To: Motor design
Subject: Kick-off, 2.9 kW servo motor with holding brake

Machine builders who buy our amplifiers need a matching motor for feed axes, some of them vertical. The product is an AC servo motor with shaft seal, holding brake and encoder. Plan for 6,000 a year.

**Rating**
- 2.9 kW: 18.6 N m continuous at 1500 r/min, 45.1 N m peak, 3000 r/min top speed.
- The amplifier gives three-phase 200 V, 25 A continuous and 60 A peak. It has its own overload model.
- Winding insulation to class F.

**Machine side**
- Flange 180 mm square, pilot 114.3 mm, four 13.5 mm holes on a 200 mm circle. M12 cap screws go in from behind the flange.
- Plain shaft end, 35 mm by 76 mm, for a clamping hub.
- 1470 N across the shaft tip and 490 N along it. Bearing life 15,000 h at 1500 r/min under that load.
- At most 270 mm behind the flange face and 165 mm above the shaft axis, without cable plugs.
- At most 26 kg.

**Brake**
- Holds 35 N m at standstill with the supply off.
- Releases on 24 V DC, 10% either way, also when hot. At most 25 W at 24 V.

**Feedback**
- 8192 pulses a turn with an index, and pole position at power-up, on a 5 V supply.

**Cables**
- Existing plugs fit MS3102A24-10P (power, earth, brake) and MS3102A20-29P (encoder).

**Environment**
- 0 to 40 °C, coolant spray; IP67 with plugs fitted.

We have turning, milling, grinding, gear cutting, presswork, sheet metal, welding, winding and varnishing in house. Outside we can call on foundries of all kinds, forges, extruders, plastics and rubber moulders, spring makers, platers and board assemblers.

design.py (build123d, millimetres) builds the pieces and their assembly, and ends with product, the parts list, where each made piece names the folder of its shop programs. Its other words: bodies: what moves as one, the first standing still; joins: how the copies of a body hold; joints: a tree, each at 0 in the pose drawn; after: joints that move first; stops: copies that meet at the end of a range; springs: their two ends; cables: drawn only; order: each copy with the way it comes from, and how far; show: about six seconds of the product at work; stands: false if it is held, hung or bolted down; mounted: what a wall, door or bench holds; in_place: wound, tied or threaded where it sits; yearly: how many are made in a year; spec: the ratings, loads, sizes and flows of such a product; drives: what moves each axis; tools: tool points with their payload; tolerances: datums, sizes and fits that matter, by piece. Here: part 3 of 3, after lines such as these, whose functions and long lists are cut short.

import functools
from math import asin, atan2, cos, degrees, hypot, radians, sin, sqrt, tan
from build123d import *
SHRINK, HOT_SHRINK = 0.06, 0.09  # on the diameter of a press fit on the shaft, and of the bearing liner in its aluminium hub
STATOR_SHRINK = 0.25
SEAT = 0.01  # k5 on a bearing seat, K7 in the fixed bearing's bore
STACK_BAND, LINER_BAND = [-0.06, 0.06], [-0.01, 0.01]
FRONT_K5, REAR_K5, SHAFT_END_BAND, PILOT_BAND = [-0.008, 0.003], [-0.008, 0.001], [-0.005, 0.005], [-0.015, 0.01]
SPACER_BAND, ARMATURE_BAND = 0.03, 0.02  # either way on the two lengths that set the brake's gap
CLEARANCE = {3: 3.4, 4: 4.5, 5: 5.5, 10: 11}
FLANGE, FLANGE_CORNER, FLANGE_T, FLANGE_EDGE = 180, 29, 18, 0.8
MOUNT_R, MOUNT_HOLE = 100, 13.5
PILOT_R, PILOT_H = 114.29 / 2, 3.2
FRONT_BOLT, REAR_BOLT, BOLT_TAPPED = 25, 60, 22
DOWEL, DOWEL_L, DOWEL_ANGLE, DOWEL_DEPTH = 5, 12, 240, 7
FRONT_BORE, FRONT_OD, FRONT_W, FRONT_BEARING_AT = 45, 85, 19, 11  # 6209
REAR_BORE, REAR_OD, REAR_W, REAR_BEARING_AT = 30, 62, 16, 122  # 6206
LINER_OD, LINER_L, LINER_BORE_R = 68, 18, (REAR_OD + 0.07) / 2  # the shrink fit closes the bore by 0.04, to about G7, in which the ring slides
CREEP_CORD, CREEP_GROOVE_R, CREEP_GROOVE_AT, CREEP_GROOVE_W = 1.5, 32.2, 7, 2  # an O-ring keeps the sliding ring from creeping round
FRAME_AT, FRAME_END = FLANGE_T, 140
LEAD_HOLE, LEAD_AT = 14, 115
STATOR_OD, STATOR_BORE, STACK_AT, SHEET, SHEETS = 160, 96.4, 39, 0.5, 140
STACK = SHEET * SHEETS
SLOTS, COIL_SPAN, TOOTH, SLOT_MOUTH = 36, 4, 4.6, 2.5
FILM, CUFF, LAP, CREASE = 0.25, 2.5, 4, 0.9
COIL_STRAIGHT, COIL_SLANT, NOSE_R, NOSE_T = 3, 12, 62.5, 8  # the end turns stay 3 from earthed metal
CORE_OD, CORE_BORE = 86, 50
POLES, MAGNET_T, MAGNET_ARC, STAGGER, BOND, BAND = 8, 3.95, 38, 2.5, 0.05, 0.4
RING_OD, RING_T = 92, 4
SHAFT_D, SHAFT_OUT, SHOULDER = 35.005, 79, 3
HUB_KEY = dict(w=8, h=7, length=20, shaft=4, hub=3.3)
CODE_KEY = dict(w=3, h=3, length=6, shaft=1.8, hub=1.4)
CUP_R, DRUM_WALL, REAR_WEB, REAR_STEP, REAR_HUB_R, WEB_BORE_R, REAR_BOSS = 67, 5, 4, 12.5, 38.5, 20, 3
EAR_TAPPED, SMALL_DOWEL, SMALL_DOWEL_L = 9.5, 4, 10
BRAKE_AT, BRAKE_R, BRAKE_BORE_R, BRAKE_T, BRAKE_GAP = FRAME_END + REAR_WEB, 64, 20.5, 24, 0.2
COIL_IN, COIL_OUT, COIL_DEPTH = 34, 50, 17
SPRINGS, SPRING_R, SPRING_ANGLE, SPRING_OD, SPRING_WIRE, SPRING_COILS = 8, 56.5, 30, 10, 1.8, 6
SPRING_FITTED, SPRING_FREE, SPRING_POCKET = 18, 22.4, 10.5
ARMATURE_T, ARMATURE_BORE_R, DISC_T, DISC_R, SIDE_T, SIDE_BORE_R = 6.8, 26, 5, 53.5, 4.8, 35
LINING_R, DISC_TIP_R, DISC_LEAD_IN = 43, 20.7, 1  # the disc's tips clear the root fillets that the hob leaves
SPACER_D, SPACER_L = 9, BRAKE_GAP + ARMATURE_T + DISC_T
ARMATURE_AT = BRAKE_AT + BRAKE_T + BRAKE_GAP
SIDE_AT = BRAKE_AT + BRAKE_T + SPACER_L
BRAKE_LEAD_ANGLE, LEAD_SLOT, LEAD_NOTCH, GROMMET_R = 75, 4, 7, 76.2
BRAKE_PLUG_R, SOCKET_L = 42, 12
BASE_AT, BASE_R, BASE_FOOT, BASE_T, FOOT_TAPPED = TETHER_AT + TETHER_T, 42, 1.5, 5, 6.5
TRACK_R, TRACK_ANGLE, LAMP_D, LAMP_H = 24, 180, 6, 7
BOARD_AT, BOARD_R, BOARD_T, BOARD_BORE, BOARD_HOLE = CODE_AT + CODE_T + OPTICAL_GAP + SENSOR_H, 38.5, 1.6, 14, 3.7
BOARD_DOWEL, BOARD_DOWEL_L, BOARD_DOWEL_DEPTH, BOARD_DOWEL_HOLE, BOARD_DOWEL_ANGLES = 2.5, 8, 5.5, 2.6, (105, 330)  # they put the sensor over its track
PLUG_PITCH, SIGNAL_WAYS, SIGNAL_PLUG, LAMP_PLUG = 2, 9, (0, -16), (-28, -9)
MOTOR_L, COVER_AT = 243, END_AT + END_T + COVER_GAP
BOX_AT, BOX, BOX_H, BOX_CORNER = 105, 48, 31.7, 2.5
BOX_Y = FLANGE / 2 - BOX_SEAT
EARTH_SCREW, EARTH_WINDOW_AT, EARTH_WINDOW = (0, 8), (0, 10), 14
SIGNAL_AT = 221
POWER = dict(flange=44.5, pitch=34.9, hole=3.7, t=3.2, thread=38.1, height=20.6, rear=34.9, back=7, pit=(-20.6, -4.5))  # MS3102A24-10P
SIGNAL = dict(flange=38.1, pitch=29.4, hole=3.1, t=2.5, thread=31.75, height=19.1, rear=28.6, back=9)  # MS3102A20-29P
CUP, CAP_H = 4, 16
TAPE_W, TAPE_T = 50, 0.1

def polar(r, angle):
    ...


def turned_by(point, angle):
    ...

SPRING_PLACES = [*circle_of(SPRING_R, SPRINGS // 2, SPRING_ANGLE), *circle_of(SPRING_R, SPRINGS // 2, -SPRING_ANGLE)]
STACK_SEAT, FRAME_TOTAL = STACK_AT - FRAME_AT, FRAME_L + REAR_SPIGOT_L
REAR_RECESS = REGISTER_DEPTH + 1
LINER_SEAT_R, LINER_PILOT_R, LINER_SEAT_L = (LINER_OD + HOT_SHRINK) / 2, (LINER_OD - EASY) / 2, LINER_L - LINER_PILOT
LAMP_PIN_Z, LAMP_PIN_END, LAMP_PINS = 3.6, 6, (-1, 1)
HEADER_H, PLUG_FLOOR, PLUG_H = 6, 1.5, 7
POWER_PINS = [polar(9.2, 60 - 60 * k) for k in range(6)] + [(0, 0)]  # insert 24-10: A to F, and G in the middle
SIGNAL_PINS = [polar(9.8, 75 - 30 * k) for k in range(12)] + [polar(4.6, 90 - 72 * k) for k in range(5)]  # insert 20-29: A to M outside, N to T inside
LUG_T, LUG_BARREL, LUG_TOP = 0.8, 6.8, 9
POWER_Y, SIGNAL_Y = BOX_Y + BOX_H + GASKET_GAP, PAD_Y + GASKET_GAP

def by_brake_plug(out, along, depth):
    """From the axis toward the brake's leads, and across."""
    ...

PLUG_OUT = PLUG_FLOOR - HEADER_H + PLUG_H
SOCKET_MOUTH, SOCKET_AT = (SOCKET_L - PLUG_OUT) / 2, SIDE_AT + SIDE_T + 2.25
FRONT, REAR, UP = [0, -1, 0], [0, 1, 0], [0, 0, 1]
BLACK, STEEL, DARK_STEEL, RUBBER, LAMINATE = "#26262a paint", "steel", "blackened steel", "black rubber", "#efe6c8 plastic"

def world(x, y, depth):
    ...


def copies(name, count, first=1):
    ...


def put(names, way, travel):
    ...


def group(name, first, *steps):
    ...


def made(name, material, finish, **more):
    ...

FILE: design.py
def bought(name, what, finish=None, **more):
    return {name: {"bought": what, **({"finish": finish} if finish else {}), **more}}


def diameter(d, z, size):
    return {"at": [0, 0, z], "d": d, "size": size}


def face_to_face(r, z, band):
    """From a ring's face at z = 0 to the one opposite."""
    return {"datums": [[r, 0, 0]], "features": [{"at": [r, 0, z], "place": band}]}


def wire(d, colour, *points):
    """Each point is (x, y, depth) and the way that the wire runs there."""
    return {"d": d, "finish": f"{colour} plastic", "through": [["frame", world(*p), [-w[0], w[2], w[1]]] for p, w in points]}


def power_cup(pin):
    return (POWER_PINS[pin][0], POWER_Y - POWER["back"] - CUP, BOX_AT - POWER_PINS[pin][1])


def phase_of(coil):
    """Six belts of 60 electrical degrees, a phase to each pair; the coils of every second belt are linked the other way round."""
    return [0, 2, 1][coil * POLES // 2 * 360 // SLOTS // 60 % 3]


# Each phase runs through its twelve coils in series, from a coil under the box to the star point
CHAINS = [[k for k in range(first, first + SLOTS) if phase_of(k) == phase_of(first)] for first in (9, 8, 7)]
STAR = sorted(chain[-1] for chain in CHAINS)


def jumper(start, end, r):
    """A sleeved link that is laced on the rear end turns, from one coil to a later one."""
    crown = STACK_AT + STACK + COIL_STRAIGHT + COIL_SLANT + sqrt(NOSE_T ** 2 - (r - NOSE_R) ** 2)
    places = [(start + 0.15, 0.4), *[(k + 0.5, 1.5) for k in range(start, end)], (end - 0.15, 0.4)]
    return wire(2.4, "#efe6c8", *[((*polar(r, 360 * k / SLOTS), crown + lift), (*polar(1, 360 * k / SLOTS + 90), 0)) for k, lift in places])


def coiled_to(pin, r, start, turns, low):
    """Spare length, coiled in the box, so that the receptacle lifts out 30 for soldering; it ends in the pin's cup."""
    cup, end = power_cup(pin), degrees(atan2(*POWER_PINS[pin][::-1])) % 360 + 360 * turns
    last, top = end - 100, cup[1] - 4
    steps = round((last - start) / 50)
    around = lambda a, rise: (-sin(radians(a)), rise, -cos(radians(a)))
    angles = [start + (last - start) * k / steps for k in range(steps + 1)]
    return [*[((polar(r, a)[0], low + (top - low) * k / steps, BOX_AT - polar(r, a)[1]), around(a, 0.1)) for k, a in enumerate(angles)], (cup, around(end + 5 + 3 * (r - 9), 0.5))]


def phase_lead(pin, side, r, colour):
    """From a coil under the box, through the bush."""
    start = ((*polar(69.5, 92 - 10 * side), LEAD_AT - 1), (-side, 0.5, 0)) if side else ((0, 69.5, LEAD_AT + 3), (0, 1, 0))
    in_bush = [((2 * side - 0.5, y, LEAD_AT - 1 if side else LEAD_AT + 2.6), (0, 1, 0)) for y in (82, 91)]
    return wire(3, colour, start, *in_bush, *coiled_to(pin, r, 355, 2 if side else 1, 104))


def behind_brake(end, pole):
    """From one end of the brake's connector to the notches in side plate and armature."""
    way = lambda out, along, back: (*turned_by((out, along), BRAKE_LEAD_ANGLE), back)
    tip = SOCKET_MOUTH + PLUG_OUT
    return [(by_brake_plug(BRAKE_PLUG_R + pole, end * tip, SOCKET_AT), way(0, end, 0)), (by_brake_plug(BRAKE_PLUG_R + 5.3, end * (tip + 5.3 - pole), SOCKET_AT + 1), way(1, 0, 0.2)),
            (by_brake_plug(BRAKE_PLUG_R + 10.6 - pole, end * tip, SOCKET_AT + 1.8), way(0.3, -end, 0)), (by_brake_plug(60 - 0.7 * pole, end * 1.6, SIDE_AT + 2), way(0, 0, -1))]


def coil_lead(pole):
    """Through the slot in the outer pole to the coil."""
    depth = BRAKE_AT + BRAKE_T - LEAD_SLOT / 2 - 0.7 * pole
    return wire(1.2, "yellow", *behind_brake(-1, pole), (by_brake_plug(60 - 0.7 * pole, -1, ARMATURE_AT + 3), (0, 0, -1)),
                *[(by_brake_plug(r, -1, depth + 1.4 * pole), (*polar(-1, BRAKE_LEAD_ANGLE), 0)) for r in (54.5, COIL_OUT - 0.1)])


def brake_lead(pin, pole):
    """Past the brake, through the grommet and over the end turns, to which it is laced, to the bush."""
    return wire(1.2, "yellow", *behind_brake(1, pole), (by_brake_plug(67, 0.8 * pole, ARMATURE_AT + 2), (*polar(0.8, BRAKE_LEAD_ANGLE), -1)),
                *[(by_brake_plug(GROMMET_R, 0.8 * pole, FRAME_END + z), (0, 0, -1)) for z in (REAR_STEP + 2, REAR_RECESS - 2)], ((11, 76 + 0.7 * pole, LEAD_AT + 4), (-0.5, 0, -1)),
                ((0.7 * pole, 82, LEAD_AT - 4), (-0.1, 1, 0)), ((0.7 * pole, 95, LEAD_AT - 4), (0, 1, 0)), *coiled_to(pin, 6.2 + 0.7 * pole, 345, 2, 100))


def signal_lead(way, pin):
    """From a contact of the receptacle to the plug, with a loop that lets the cover come 90 off before it is unplugged."""
    x, y, top = SIGNAL_PLUG[0] + PLUG_PITCH * (way - (SIGNAL_WAYS - 1) / 2), SIGNAL_PLUG[1], BOARD_AT + BOARD_T + PLUG_FLOOR + PLUG_H
    colour = ["blue", "white", "yellow", "white", "green", "white", "black", "red", "grey"][way]
    return wire(1.1, colour, ((pin[0], SIGNAL_Y - SIGNAL["back"] - CUP, SIGNAL_AT - pin[1]), (0, -1, 0)), ((x, 25, top + 10), (0, -1, 0)), ((x, y - 16, top + 10), (0, -1, 0)),
                ((x, y - 19.3, top + 6.7), (0, 0, -1)), ((x, y - 16, top + 3.4), (0, 1, 0)), ((x, y - 3.4, top + 3.4), (0, 1, 0)), ((x, y, top), (0, 0, -1)))


def lamp_lead(side, colour):
    low, top, y = BASE_AT + BASE_T + LAMP_PIN_Z, BOARD_AT + BOARD_T + PLUG_FLOOR + PLUG_H, LAMP_PLUG[1] + side
    return wire(0.9, colour, ((-TRACK_R - LAMP_PIN_END, side, low), (-1, 0, 0)), ((-36, side, low), (-1, 0, 0)), ((-BOARD_R - 3, side - 2, low + 6), (0, -0.2, 1)),
                ((-BOARD_R - 2.5, y + 1, top - 1), (0.1, -0.2, 1)), ((LAMP_PLUG[0] - 6.5, y, top + 6), (1, 0, 0)), ((LAMP_PLUG[0], y, top), (0, 0, -1)))


laminations, papers = copies("Stator lamination", SHEETS), copies("Phase paper", 2)
liners, coils, separators, wedges = (copies(name, SLOTS) for name in ("Slot liner", "Stator coil", "Slot separator", "Slot wedge"))
code_inner_rings, code_outer_rings = copies("Encoder bearing inner ring", 2), copies("Encoder bearing outer ring", 2)
magnet_rows = [copies("North magnet", POLES // 2, first) + copies("South magnet", POLES // 2, first) for first in (1, POLES // 2 + 1)]
magnets = magnet_rows[0] + magnet_rows[1]
power_contacts, signal_contacts = copies("Power contact", len(POWER_PINS)), copies("Signal contact", len(SIGNAL_PINS))
FRONT_BEARING, REAR_BEARING = "deep groove ball bearing 6209-2RS C3, 45 x 85 x 19", "deep groove ball bearing 6206-2RS C3, 30 x 62 x 16"
CODE_BEARING, KEY = "deep groove ball bearing 6803-ZZ C3, 17 x 26 x 5", "parallel key DIN 6885 A {w} x {h} x {length}"
MAGNET = "NdFeB N38SH arc magnet 38 degrees x 35 x 4"

PLUG_WAY = [round(v, 4) for v in (sin(radians(BRAKE_LEAD_ANGLE)), 0, cos(radians(BRAKE_LEAD_ANGLE)))]
EARTH_BARREL = (0, BOX_Y + LUG_TOP, BOX_AT - EARTH_SCREW[1] - LUG_BARREL)

product = {
    "name": "AC servo motor 2.9 kW with holding brake and encoder",
    "yearly": 6000,
    "pieces": {
        **made("Frame", "aluminium 6063-T6", BLACK),
        **made("Front bracket", "cast iron", "#b4b5aa steel", inside=BLACK),  # bare where machined, black wherever it stays as cast
        **made("Seal retainer", "aluminium A380", "aluminium"),
        **made("Rear bracket", "aluminium A356", BLACK),
        **made("End plate", "aluminium A380", BLACK),
        **made("Encoder cover", "aluminium A380", BLACK),
        **made("Connector box", "aluminium A380", BLACK),
        **made("Stator lamination", "electrical steel M400-50A", STEEL),
        **made("Slot liner", "PET", LAMINATE, flexible=True),
        **made("Slot separator", "PET", LAMINATE, flexible=True),
        **made("Slot wedge", "PET", LAMINATE, flexible=True),
        **made("Shaft", "steel C45", STEEL),
        **made("Rotor core", "structural steel S355", STEEL),
        **made("Balance ring", "stainless steel 304", "stainless steel"),
        **made("Bearing liner", "structural steel S355", STEEL),
        **made("Brake body", "mild steel S235", "zinc steel"),
        **made("Brake armature", "mild steel S235", "zinc steel"),
        **made("Brake side plate", "mild steel S235", "zinc steel"),
        **made("Brake spacer", "free-cutting steel 11SMnPb30", "zinc steel"),
        **made("Brake spring", "spring steel", DARK_STEEL),
        **made("Brake hub", "steel C45", DARK_STEEL),
        **made("Encoder base", "aluminium A380", "aluminium"),
        **made("Encoder hub", "stainless steel 303", "stainless steel"),
        **made("Encoder tether", "stainless spring steel 301", "stainless steel", flexible=True),
        **made("Encoder board", "FR4", "green plastic"),
        **made("Cover gasket", "rubber NBR", RUBBER),
        **made("Power gasket", "rubber NBR", RUBBER),
        **made("Signal gasket", "rubber NBR", RUBBER),
        **made("Lead bush", "silicone", RUBBER),
        **made("Rating plate", "aluminium 1050-H14", "#f4f4f6 paint"),
        **bought("Stator coil", "enamelled copper wire 4 x 1.06, class F, wound to a motor stator coil of 6 turns", "copper", material="copper", grams=54),
        **bought("Phase paper", f"insulating tape {FILM} x 12.5, DMD laminate, class F", LAMINATE, material="PET", flexible=True, grams=1.5),
        **bought("North magnet", MAGNET + ", north outward", "nickel", grams=31),
        **bought("South magnet", MAGNET + ", south outward", "nickel", grams=31),
        **bought("Banding", "glass fibre banding tape with epoxy resin", "#d9cf94 plastic", grams=15),
        **bought("Brake coil", "enamelled copper wire 0.45, wound to a brake coil of 1000 turns, 24 V 20 W, potted", "copper", material="copper", grams=390),
        **bought("Friction disc", "brake friction disc 107 x 5, resin-bonded lining on a splined carrier", "#5a4636 plastic", grams=110),
        **bought("Front bearing inner ring", FRONT_BEARING, STEEL, grams=140),
        **bought("Front bearing outer ring", FRONT_BEARING, STEEL, grams=280),
        **bought("Rear bearing inner ring", REAR_BEARING, STEEL, grams=65),
        **bought("Rear bearing outer ring", REAR_BEARING, STEEL, grams=135),
        **bought("Encoder bearing inner ring", CODE_BEARING, STEEL, grams=3),
        **bought("Encoder bearing outer ring", CODE_BEARING, STEEL, grams=5),
        **bought("Encoder wave washer", "wave spring washer for a 26 bore, 15 N at 1 mm", DARK_STEEL, material="spring steel", flexible=True, grams=0.2),
        **bought("Encoder snap ring", "snap ring for bores SB 26 x 1.2", DARK_STEEL, material="spring steel", flexible=True, grams=1.2),
        **bought("Encoder circlip", "circlip DIN 471 17 x 1", DARK_STEEL, material="spring steel", flexible=True, grams=0.8),
        **bought("Encoder key", KEY.format(**CODE_KEY), STEEL, material="steel C45", grams=0.4),
        **bought("Wave washer", "wave spring washer for a 62 bore, 200 N at 2 mm", DARK_STEEL, material="spring steel", flexible=True, grams=4),
        **bought("Bearing circlip", "circlip DIN 471 45 x 1.75", DARK_STEEL, material="spring steel", flexible=True, grams=8),
        **bought("Hub circlip", "circlip DIN 471 25 x 1.2", DARK_STEEL, material="spring steel", flexible=True, grams=2),
        **bought("Hub key", KEY.format(**HUB_KEY), STEEL, material="steel C45", grams=8),
        **bought("Shaft seal", "radial shaft seal, form A, 45 x 62 x 7", RUBBER, material="rubber NBR", grams=16),
        **bought("Dust seal", "radial shaft seal, form A, 20 x 32 x 5", RUBBER, material="rubber NBR", grams=4),
        **bought("Front O-ring", "ORING 154x2", RUBBER),
        **bought("Rear O-ring", "ORING 165x2", RUBBER),
        **bought("Creep O-ring", "ORING 61.5x1.5", RUBBER),
        **bought("End O-ring", "ORING 136x1.5", RUBBER),
        **bought("Retainer O-ring", "ORING 82x1.5", RUBBER),
        **bought("Box O-ring", "ORING 40x1.5", RUBBER),
        **bought("Brake lead grommet", "sleeve grommet for a 10 hole", RUBBER, material="rubber NBR", grams=0.3),
        **bought("Code disc", "glass code disc 56 x 16 x 1.1, 2048 lines with index and pole tracks", "clear", material="glass", grams=6),
        **bought("Encoder lamp", "infrared LED 850 nm 20 mA with collimating lens, 125 C", "gold", grams=0.6),
        **bought("Optical sensor", "six-channel optical encoder sensor 5 V with reticle and fourfold interpolation, 125 C, QFN-16", "black plastic", grams=0.2),
        **bought("Signal header", "header JST B9B-PH-K, 105 C", "white plastic", material="PA6", grams=0.5),
        **bought("Signal plug", "plug JST PHR-9, 105 C", "white plastic", material="PA6", grams=0.5),
        **bought("Lamp header", "header JST B2B-PH-K, 105 C", "white plastic", material="PA6", grams=0.2),
        **bought("Lamp plug", "plug JST PHR-2, 105 C", "white plastic", material="PA6", grams=0.2),
        **bought("Brake socket", "two-pole in-line socket, 2 mm pitch, 2 A, 105 C", "white plastic", material="PA6", grams=0.3),
        **bought("Brake plug", "two-pole plug, 2 mm pitch, 2 A, 105 C", "white plastic", material="PA6", grams=0.2),
        # Each receptacle is sold with its contacts in place, in its standard's lettered pattern, and has a UNEF thread for the plug
        **bought("Power receptacle", "receptacle MS3102A24-10P, 7 poles, 500 V 46 A", "#1c1c1e paint", grams=45),
        **bought("Power contact", "solder contact pin size 8, 46 A", "silver", material="brass C360", grams=3),
        **bought("Signal receptacle", "receptacle MS3102A20-29P, 17 poles", "#1c1c1e paint", grams=30),
        **bought("Signal contact", "solder contact pin size 16, 13 A", "silver", material="brass C360", grams=0.6),
        **bought("Power cap", "protective cap Caplugs EC-24", "#fa4a22 plastic", material="LDPE", flexible=True, grams=3),
        **bought("Signal cap", "protective cap Caplugs EC-20", "#fa4a22 plastic", material="LDPE", flexible=True, grams=2),
        **bought("Plate tape", f"clear polyester adhesive tape, {TAPE_W} wide", "clear", material="PET", flexible=True, grams=0.4),
        **bought("Earth lug", "earth ring terminal M4 for 4 mm2", "tin", material="copper", grams=1),
        **bought("Earth washer", "spring washer DIN 7980 M4", "zinc steel", material="spring steel", grams=0.2),
        # Small washers come captive on their screws
        **bought("Box washer", "serrated lock washer DIN 6798 A 4.3", "zinc steel", material="spring steel", grams=0.15),
        **bought("Receptacle washer", "serrated lock washer DIN 6798 A 3.2", DARK_STEEL, material="spring steel", grams=0.06),
        **bought("Hub washer", "thick washer DIN 7349 M4", DARK_STEEL, material="mild steel S235", grams=1.2),
        **bought("Brake washer", "spring washer DIN 7980 M5", DARK_STEEL, material="spring steel", grams=0.5),
        **bought("Spring washer", "spring washer DIN 7980 M10", DARK_STEEL, material="spring steel", grams=2),
        **bought("Frame dowel", f"ISO2338 {DOWEL}x{DOWEL_L}"),
        **bought("Stack pin", f"ISO2338 {DOWEL}x{DOWEL_L}"),
        **bought("Small dowel", f"ISO2338 {SMALL_DOWEL}x{SMALL_DOWEL_L}"),
        **bought("Board dowel", f"ISO2338 {BOARD_DOWEL}x{BOARD_DOWEL_L}"),
        # Screws without a spring or serrated washer carry a patch of thread locker, which has no join of its own
        **bought("Front bolt", f"ISO4762 M10x{FRONT_BOLT}", DARK_STEEL),
        **bought("Rear bolt", f"ISO4762 M10x{REAR_BOLT}", DARK_STEEL),
        **bought("Retainer screw", "ISO4762 M5x10", DARK_STEEL),
        **bought("Brake screw", "ISO4762 M5x30", DARK_STEEL),
        **bought("Side plate screw", "ISO4762 M5x25", DARK_STEEL),
        **bought("End plate screw", "ISO4762 M5x16", DARK_STEEL),
        **bought("Cover screw", "ISO4762 M4x12", DARK_STEEL),
        **bought("Hub screw", "ISO4762 M4x12", DARK_STEEL),
        **bought("Box screw", "ISO4762 M4x10", "zinc steel"),
        **bought("Base screw", "ISO4762 M3x6", DARK_STEEL),
        **bought("Tether screw", "ISO7045 M3x6", "zinc steel"),
        **bought("Board screw", "ISO7045 M3x8", "zinc steel"),
        **bought("Earth screw", "ISO7045 M4x8", "zinc steel"),
        **bought("Power screw", "ISO7045 M3x10", DARK_STEEL),
        **bought("Signal screw", "ISO7045 M3x8", DARK_STEEL),
        **bought("Base washer", "ISO7089 M3", "zinc steel"),
    },
    "bodies": {
        "frame": ["Frame-1"],
        # The friction disc turns with the rotor, and also floats along the hub's teeth by half the gap when the brake lifts
        "rotor": ["Shaft-1", "Rotor core-1", *copies("Balance ring", 2), *magnets, "Banding-1", "Front bearing inner ring-1", "Rear bearing inner ring-1", "Bearing circlip-1",
                  "Hub key-1", "Brake hub-1", "Hub circlip-1", "Friction disc-1", "Encoder key-1", "Encoder hub-1", *code_inner_rings, "Encoder circlip-1", "Code disc-1", "Hub washer-1", "Hub screw-1"],
        "armature": ["Brake armature-1"],
    },
    "joins": [
        # The sheets are bonded to a stack, which is shrunk into the frame
        *[[a, b, "glue"] for a, b in zip(laminations, laminations[1:])],
        *[[sheet, "Frame-1", "press"] for sheet in laminations],
        # Varnish bonds the coils and their insulation to all that they touch, and resin the banding to every magnet
        *[[liner, laminations[0], "glue"] for liner in liners],
        *[[coils[k], liners[(k + COIL_SPAN // 2) % SLOTS], "glue"] for k in range(SLOTS)],
        *[[strip, liner, "glue"] for strips in (separators, wedges) for strip, liner in zip(strips, liners)],
        *[[paper, coils[0], "glue"] for paper in papers],
        *[[name, "Shaft-1", "press"] for name in ("Rotor core-1", *copies("Balance ring", 2), "Front bearing inner ring-1", "Rear bearing inner ring-1")],
        *[[magnet, "Rotor core-1", "glue"] for magnet in magnets],
        ["Banding-1", magnets[0], "glue"],
        ["Bearing circlip-1", "Shaft-1", "snap"], ["Hub circlip-1", "Shaft-1", "snap"], ["Hub key-1", "Shaft-1", "press"], ["Encoder key-1", "Shaft-1", "press"],
        # The encoder's outer rings are bonded while its wave washer holds them apart
        *[[ring, "Encoder hub-1", "press"] for ring in code_inner_rings], *[[ring, "Encoder base-1", "glue"] for ring in code_outer_rings],
        ["Encoder circlip-1", "Encoder hub-1", "snap"], ["Encoder snap ring-1", "Encoder base-1", "snap"], *[[pin, "Encoder base-1", "press"] for pin in copies("Board dowel", 2)],
        ["Shaft seal-1", "Seal retainer-1", "press"], ["Dust seal-1", "End plate-1", "press"],
        ["Front bearing outer ring-1", "Front bracket-1", "press"],
        # The rear ring is only gripped by its O-ring, and slides in it as the motor warms
        ["Creep O-ring-1", "Bearing liner-1", "press"], ["Creep O-ring-1", "Rear bearing outer ring-1", "press"],
        ["Bearing liner-1", "Rear bracket-1", "press"], ["Brake lead grommet-1", "Rear bracket-1", "press"], ["Lead bush-1", "Frame-1", "press"], ["Stack pin-1", "Frame-1", "press"],
        ["Frame dowel-1", "Front bracket-1", "press"], *[[pin, "Rear bracket-1", "press"] for pin in ("Frame dowel-2", *copies("Small dowel", 2))],
        ["Brake coil-1", "Brake body-1", "glue"], ["Code disc-1", "Encoder hub-1", "glue"], ["Encoder lamp-1", "Encoder base-1", "glue"],
        *[[name, "Encoder board-1", "solder"] for name in ("Optical sensor-1", "Signal header-1", "Lamp header-1")],
        ["Brake socket-1", "Brake side plate-1", "glue"],
        # Plugs hold by their contacts and a small detent
        ["Signal plug-1", "Signal header-1", "press"], ["Lamp plug-1", "Lamp header-1", "press"], ["Brake plug-1", "Brake socket-1", "press"],
        *[[pin, "Power receptacle-1", "press"] for pin in power_contacts], *[[pin, "Signal receptacle-1", "press"] for pin in signal_contacts],
        ["Power cap-1", "Power receptacle-1", "press"], ["Signal cap-1", "Signal receptacle-1", "press"],
        ["Rating plate-1", "Frame-1", "glue"], ["Plate tape-1", "Frame-1", "glue"],
    ],
    "joints": [
        {"name": "shaft", "type": "hinge", "on": "frame", "moves": "rotor", "at": world(0, 0, FRONT_BEARING_AT + FRONT_W / 2), "axis": FRONT, "after": {"brake": BRAKE_GAP}},
        # The brake's coil pulls the armature through this range; it is no axis of the controller, so it has no drive
        {"name": "brake", "type": "slide", "on": "frame", "moves": "armature", "at": world(0, 0, ARMATURE_AT), "axis": FRONT, "range": [0, BRAKE_GAP]},
    ],
    "stops": [{"joint": "brake", "at": 0, "between": ["Brake armature-1", "Friction disc-1"]}, {"joint": "brake", "at": BRAKE_GAP, "between": ["Brake armature-1", "Brake body-1"]}],
    "springs": [{"copy": name, "from": ["frame", world(*p, ARMATURE_AT - SPRING_FITTED)], "to": ["armature", world(*p, ARMATURE_AT)]} for name, p in zip(copies("Brake spring", SPRINGS), SPRING_PLACES)],
    # 72 turns a phase and 1.5 mWb a pole give 0.87 N m/A before losses: 18.6 N m at 23.8 A, 45.1 N m at 56 A, and 160 V at 3000 r/min.
    "drives": [{"joint": "shaft", "by": [coils[0], magnets[0]], "rated": 18.6, "peak": 45.1, "speed": 18000, "brake": True}],
    "tools": [{"on": "Shaft-1", "at": world(0, 0, -SHAFT_OUT), "payload_kg": 150}],
    # The amplifier stands in a cabinet of its own, with the fuses, drivers, overload trip, brake relay and stop circuit, which cuts the phases and drops the brake.
    # Motor: three-phase 200 V from the amplifier, 23.8 A rated and 56 A peak; power receptacle A, B, C; leads of 3.5 mm2 to the winding, whose ends meet in the star point.
    # The sequence A, B, C turns the shaft anticlockwise, seen from the load.
    # Earth: power receptacle D; 3.5 mm2 to a lug on bare metal, with a screw of its own in the frame. Box and brackets are screwed to the frame on bare, machined faces,
    # and serrated washers bite through the paint of the receptacles' flanges.
    # Brake: 24 V DC 0.83 A from the amplifier's brake relay; power receptacle E, F; two leads of 0.25 mm2 through the rear bracket to a plug behind the brake.
    # Encoder: 5 V 0.15 A from the amplifier; signal receptacle H, G, pairs A-B, C-D, E-F to its counter, J frame ground; nine wires to the board's plug J1.
    # Frame ground: from J1 to the board's pad on the lowest post, and on through the bare base, the tether and its screws to the end plate.
    # Lamp: 20 mA from the board's plug J2; two wires.
    "cables": [
        phase_lead(0, -1, 9.5, "red"), phase_lead(1, 1, 12.6, "white"), phase_lead(2, 0, 15.7, "blue"),
        *[jumper(a, b, NOSE_R + 2.6 * (k - 1)) for k, chain in enumerate(CHAINS) for a, b in zip(chain, chain[1:])],
        *[jumper(a, b, NOSE_R + 5.2) for a, b in zip(STAR, STAR[1:])],
        wire(3, "green", (EARTH_BARREL, (-1, 1, 0)), *coiled_to(3, 14.5, 150, 1, 102)),
        brake_lead(4, -1), brake_lead(5, 1), coil_lead(-1), coil_lead(1),
        *[signal_lead(way, pin) for way, pin in enumerate(SIGNAL_PINS[:SIGNAL_WAYS])],
        lamp_lead(-1, "black"), lamp_lead(1, "red"),
    ],
    "order": [
        {"put": ["Frame-1"]},
        # Separators and phase paper go in between the two layers as the winding goes round
        group("stator", laminations[0], *[put(sheet, REAR, 2) for sheet in laminations[1:]], put(liners, REAR, 80),
              put(separators, REAR, 80), *[{"put": [name], "in_place": "wound"} for name in coils + papers], put(wedges, REAR, 100)),
        put("@stator", REAR, 135), put("Stack pin-1", UP, 20),
        group("rotor", "Shaft-1", put("Balance ring-1", REAR, 180), put("Rotor core-1", REAR, 175), *[put(row, REAR, 175) for row in magnet_rows], put("Balance ring-2", REAR, 105),
              {"put": ["Banding-1"], "in_place": "wound"}, put(["Rear bearing inner ring-1", "Rear bearing outer ring-1"], REAR, 90)),
        group("retainer", "Seal retainer-1", put("Shaft seal-1", FRONT, 15), put("Retainer O-ring-1", REAR, 10)),
        group("drive end", "Front bracket-1", put("Frame dowel-1", REAR, 15), put("Front O-ring-1", REAR, 20), put("@rotor", REAR, 120), put(["Front bearing inner ring-1", "Front bearing outer ring-1"], FRONT, 115),
              put("Bearing circlip-1", FRONT, 95), put("@retainer", FRONT, 95), put(copies("Retainer screw", 4), FRONT, 25)),
        put("@drive end", FRONT, 205), put(copies("Front bolt", 4), FRONT, 45), put("Rear O-ring-1", REAR, 75),
        group("rear end", "Rear bracket-1", put("Bearing liner-1", FRONT, 25), put("Wave washer-1", FRONT, 25), put("Creep O-ring-1", FRONT, 15),
              put("Brake lead grommet-1", FRONT, 35), put("Frame dowel-2", FRONT, 15), put(copies("Small dowel", 2), REAR, 55)),
        # The brake's leads come laced to the stator; their plug is passed through the grommet, and they are drawn taut as the bracket closes
        put("@rear end", REAR, 95), put(copies("Spring washer", 4), REAR, 15), put(copies("Rear bolt", 4), REAR, 70),
        group("brake", "Brake body-1", put("Brake coil-1", REAR, 20), put(copies("Brake spring", SPRINGS), REAR, 22), put(copies("Brake spacer", 4), REAR, 10), put("Brake armature-1", REAR, 15),
              put("Friction disc-1", REAR, 10), put("Brake side plate-1", REAR, 10), put(copies("Brake washer", 4), REAR, 5), put(copies("Side plate screw", 4), REAR, 30),
              put("Brake socket-1", REAR, 10)),
        put("Hub key-1", [-1, 0, 0], 10), put("@brake", REAR, 70), put(copies("Brake washer", 4, 5), REAR, 50), put(copies("Brake screw", 4), REAR, 60),
        put("Brake plug-1", PLUG_WAY, 8), put("Brake hub-1", REAR, 55), put("Hub circlip-1", REAR, 30),  # 24 V frees the disc; the hub's cone centres it, and the shaft is turned until the teeth drop in
        group("end plate", "End plate-1", put("Dust seal-1", FRONT, 15), put("End O-ring-1", FRONT, 10)),
        put("@end plate", REAR, 30), put(copies("End plate screw", 4), REAR, 25),
        group("code disc", "Encoder hub-1", put([code_inner_rings[1], code_outer_rings[1]], FRONT, 20), put("Code disc-1", REAR, 5)),
        group("board", "Encoder board-1", put("Optical sensor-1", FRONT, 5), put(["Signal header-1", "Lamp header-1"], REAR, 5)),
        group("encoder", "Encoder base-1", put("Encoder snap ring-1", REAR, 20), put("Encoder lamp-1", REAR, 20), put(copies("Board dowel", 2), REAR, 10), put("@code disc", REAR, 30),
              put("Encoder wave washer-1", FRONT, 15), put([code_inner_rings[0], code_outer_rings[0]], FRONT, 15), put("Encoder circlip-1", FRONT, 10),
              put("Encoder tether-1", FRONT, 10), put(copies("Tether screw", 2), FRONT, 10), put("@board", REAR, 10), put(copies("Board screw", 3), REAR, 20), put("Lamp plug-1", REAR, 10)),
        put("Encoder key-1", [-1, 0, 0], 5), put("@encoder", REAR, 25), put("Hub washer-1", REAR, 15), put("Hub screw-1", REAR, 25),
        put(copies("Base washer", 2), REAR, 30), put(copies("Base screw", 2), REAR, 35),
        # The signal harness comes soldered to its receptacle: its plug passes the cover's opening, and goes on the board just before the cover closes
        group("signal receptacle", "Signal receptacle-1", put(signal_contacts, [0, 0, -1], 35)),
        group("cover", "Encoder cover-1", put("Signal gasket-1", UP, 10), put("@signal receptacle", UP, 20), put(copies("Receptacle washer", 4, 5), UP, 25), put(copies("Signal screw", 4), UP, 35)),
        put("Cover gasket-1", REAR, 35), put("Signal plug-1", REAR, 10), put("@cover", REAR, 40), put(copies("Cover screw", 4), REAR, 60),
        group("box", "Connector box-1", put("Box O-ring-1", [0, 0, -1], 5)),
        put("@box", UP, 15), put(copies("Box washer", 4), UP, 35), put(copies("Box screw", 4), UP, 40), put("Lead bush-1", UP, 45),
        put("Earth lug-1", UP, 35), put("Earth washer-1", UP, 35), put("Earth screw-1", UP, 40),
        group("power receptacle", "Power receptacle-1", put(power_contacts, [0, 0, -1], 35)),
        put("Power gasket-1", UP, 5), put("@power receptacle", UP, 15), put(copies("Receptacle washer", 4), UP, 30), put(copies("Power screw", 4), UP, 35),
        put(["Power cap-1", "Signal cap-1"], UP, 20), put("Rating plate-1", UP, 5), put("Plate tape-1", UP, 5),
    ],
    "show": [{"move": {"brake": BRAKE_GAP}, "seconds": 0.5}, {"move": {"shaft": 1080}, "seconds": 2}, {"move": {"shaft": 720}, "seconds": 1}, {"move": {"shaft": 810}, "seconds": 0.5},
             {"move": {"shaft": 0}, "seconds": 1.5}, {"move": {"brake": 0}, "seconds": 0.5}],
    "tolerances": {
        "Shaft": {"features": [diameter(SHAFT_D, -SHAFT_OUT / 2, SHAFT_END_BAND), diameter(FRONT_BORE + SEAT, FRONT_BEARING_AT + FRONT_W / 2, FRONT_K5),
                               diameter(CORE_BORE + SHRINK, STACK_AT + STACK / 2, "js6"), diameter(REAR_BORE + SEAT, REAR_BEARING_AT + REAR_W / 2, REAR_K5)]},
        "Rotor core": {"features": [diameter(CORE_BORE, STACK / 2, "JS7")]},
        "Balance ring": {"features": [diameter(CORE_BORE, RING_T / 2, "JS7")]},
        "Stator lamination": {"features": [diameter(STATOR_OD + STATOR_SHRINK, SHEET / 2, STACK_BAND)]},
        "Frame": {"features": [diameter(STATOR_OD, STACK_SEAT + STACK / 2, "JS7")]},
        "Bearing liner": {"features": [diameter(LINER_OD + HOT_SHRINK, LINER_SEAT_L / 2, LINER_BAND),
                                       *[diameter(2 * LINER_BORE_R, z, LINER_BAND) for z in (CREEP_GROOVE_AT / 2, LINER_SEAT_L)]]},
        "Rear bracket": {"features": [diameter(LINER_OD, -LINER_L / 2, LINER_BAND)]},
        "Front bracket": {"features": [diameter(2 * PILOT_R, -PILOT_H / 2, PILOT_BAND)]},
        "Brake spacer": face_to_face((SPACER_D + CLEARANCE[5]) / 4, SPACER_L, SPACER_BAND),
        "Brake armature": face_to_face(LINING_R, ARMATURE_T, ARMATURE_BAND),
    },
    "stands": False,
    "mounted": ["Front bracket-1"],
    "spec": {"grams": 23500, "size": [FLANGE, MOTOR_L + SHAFT_OUT, None], "volts": 200, "watts": 2900, "ip": 67, "mates": [["Front bracket-1", f"PCD {2 * MOUNT_R}"]],
             "loads": [{"on": "Shaft-1", "newtons": 1470, "way": [0, 0, -1], "at": world(0, 0, -SHAFT_OUT)}, {"on": "Shaft-1", "newtons": 490, "way": REAR, "at": world(0, 0, -SHAFT_OUT)},
                       {"joint": "shaft", "newton_metres": 45.1}]},
}
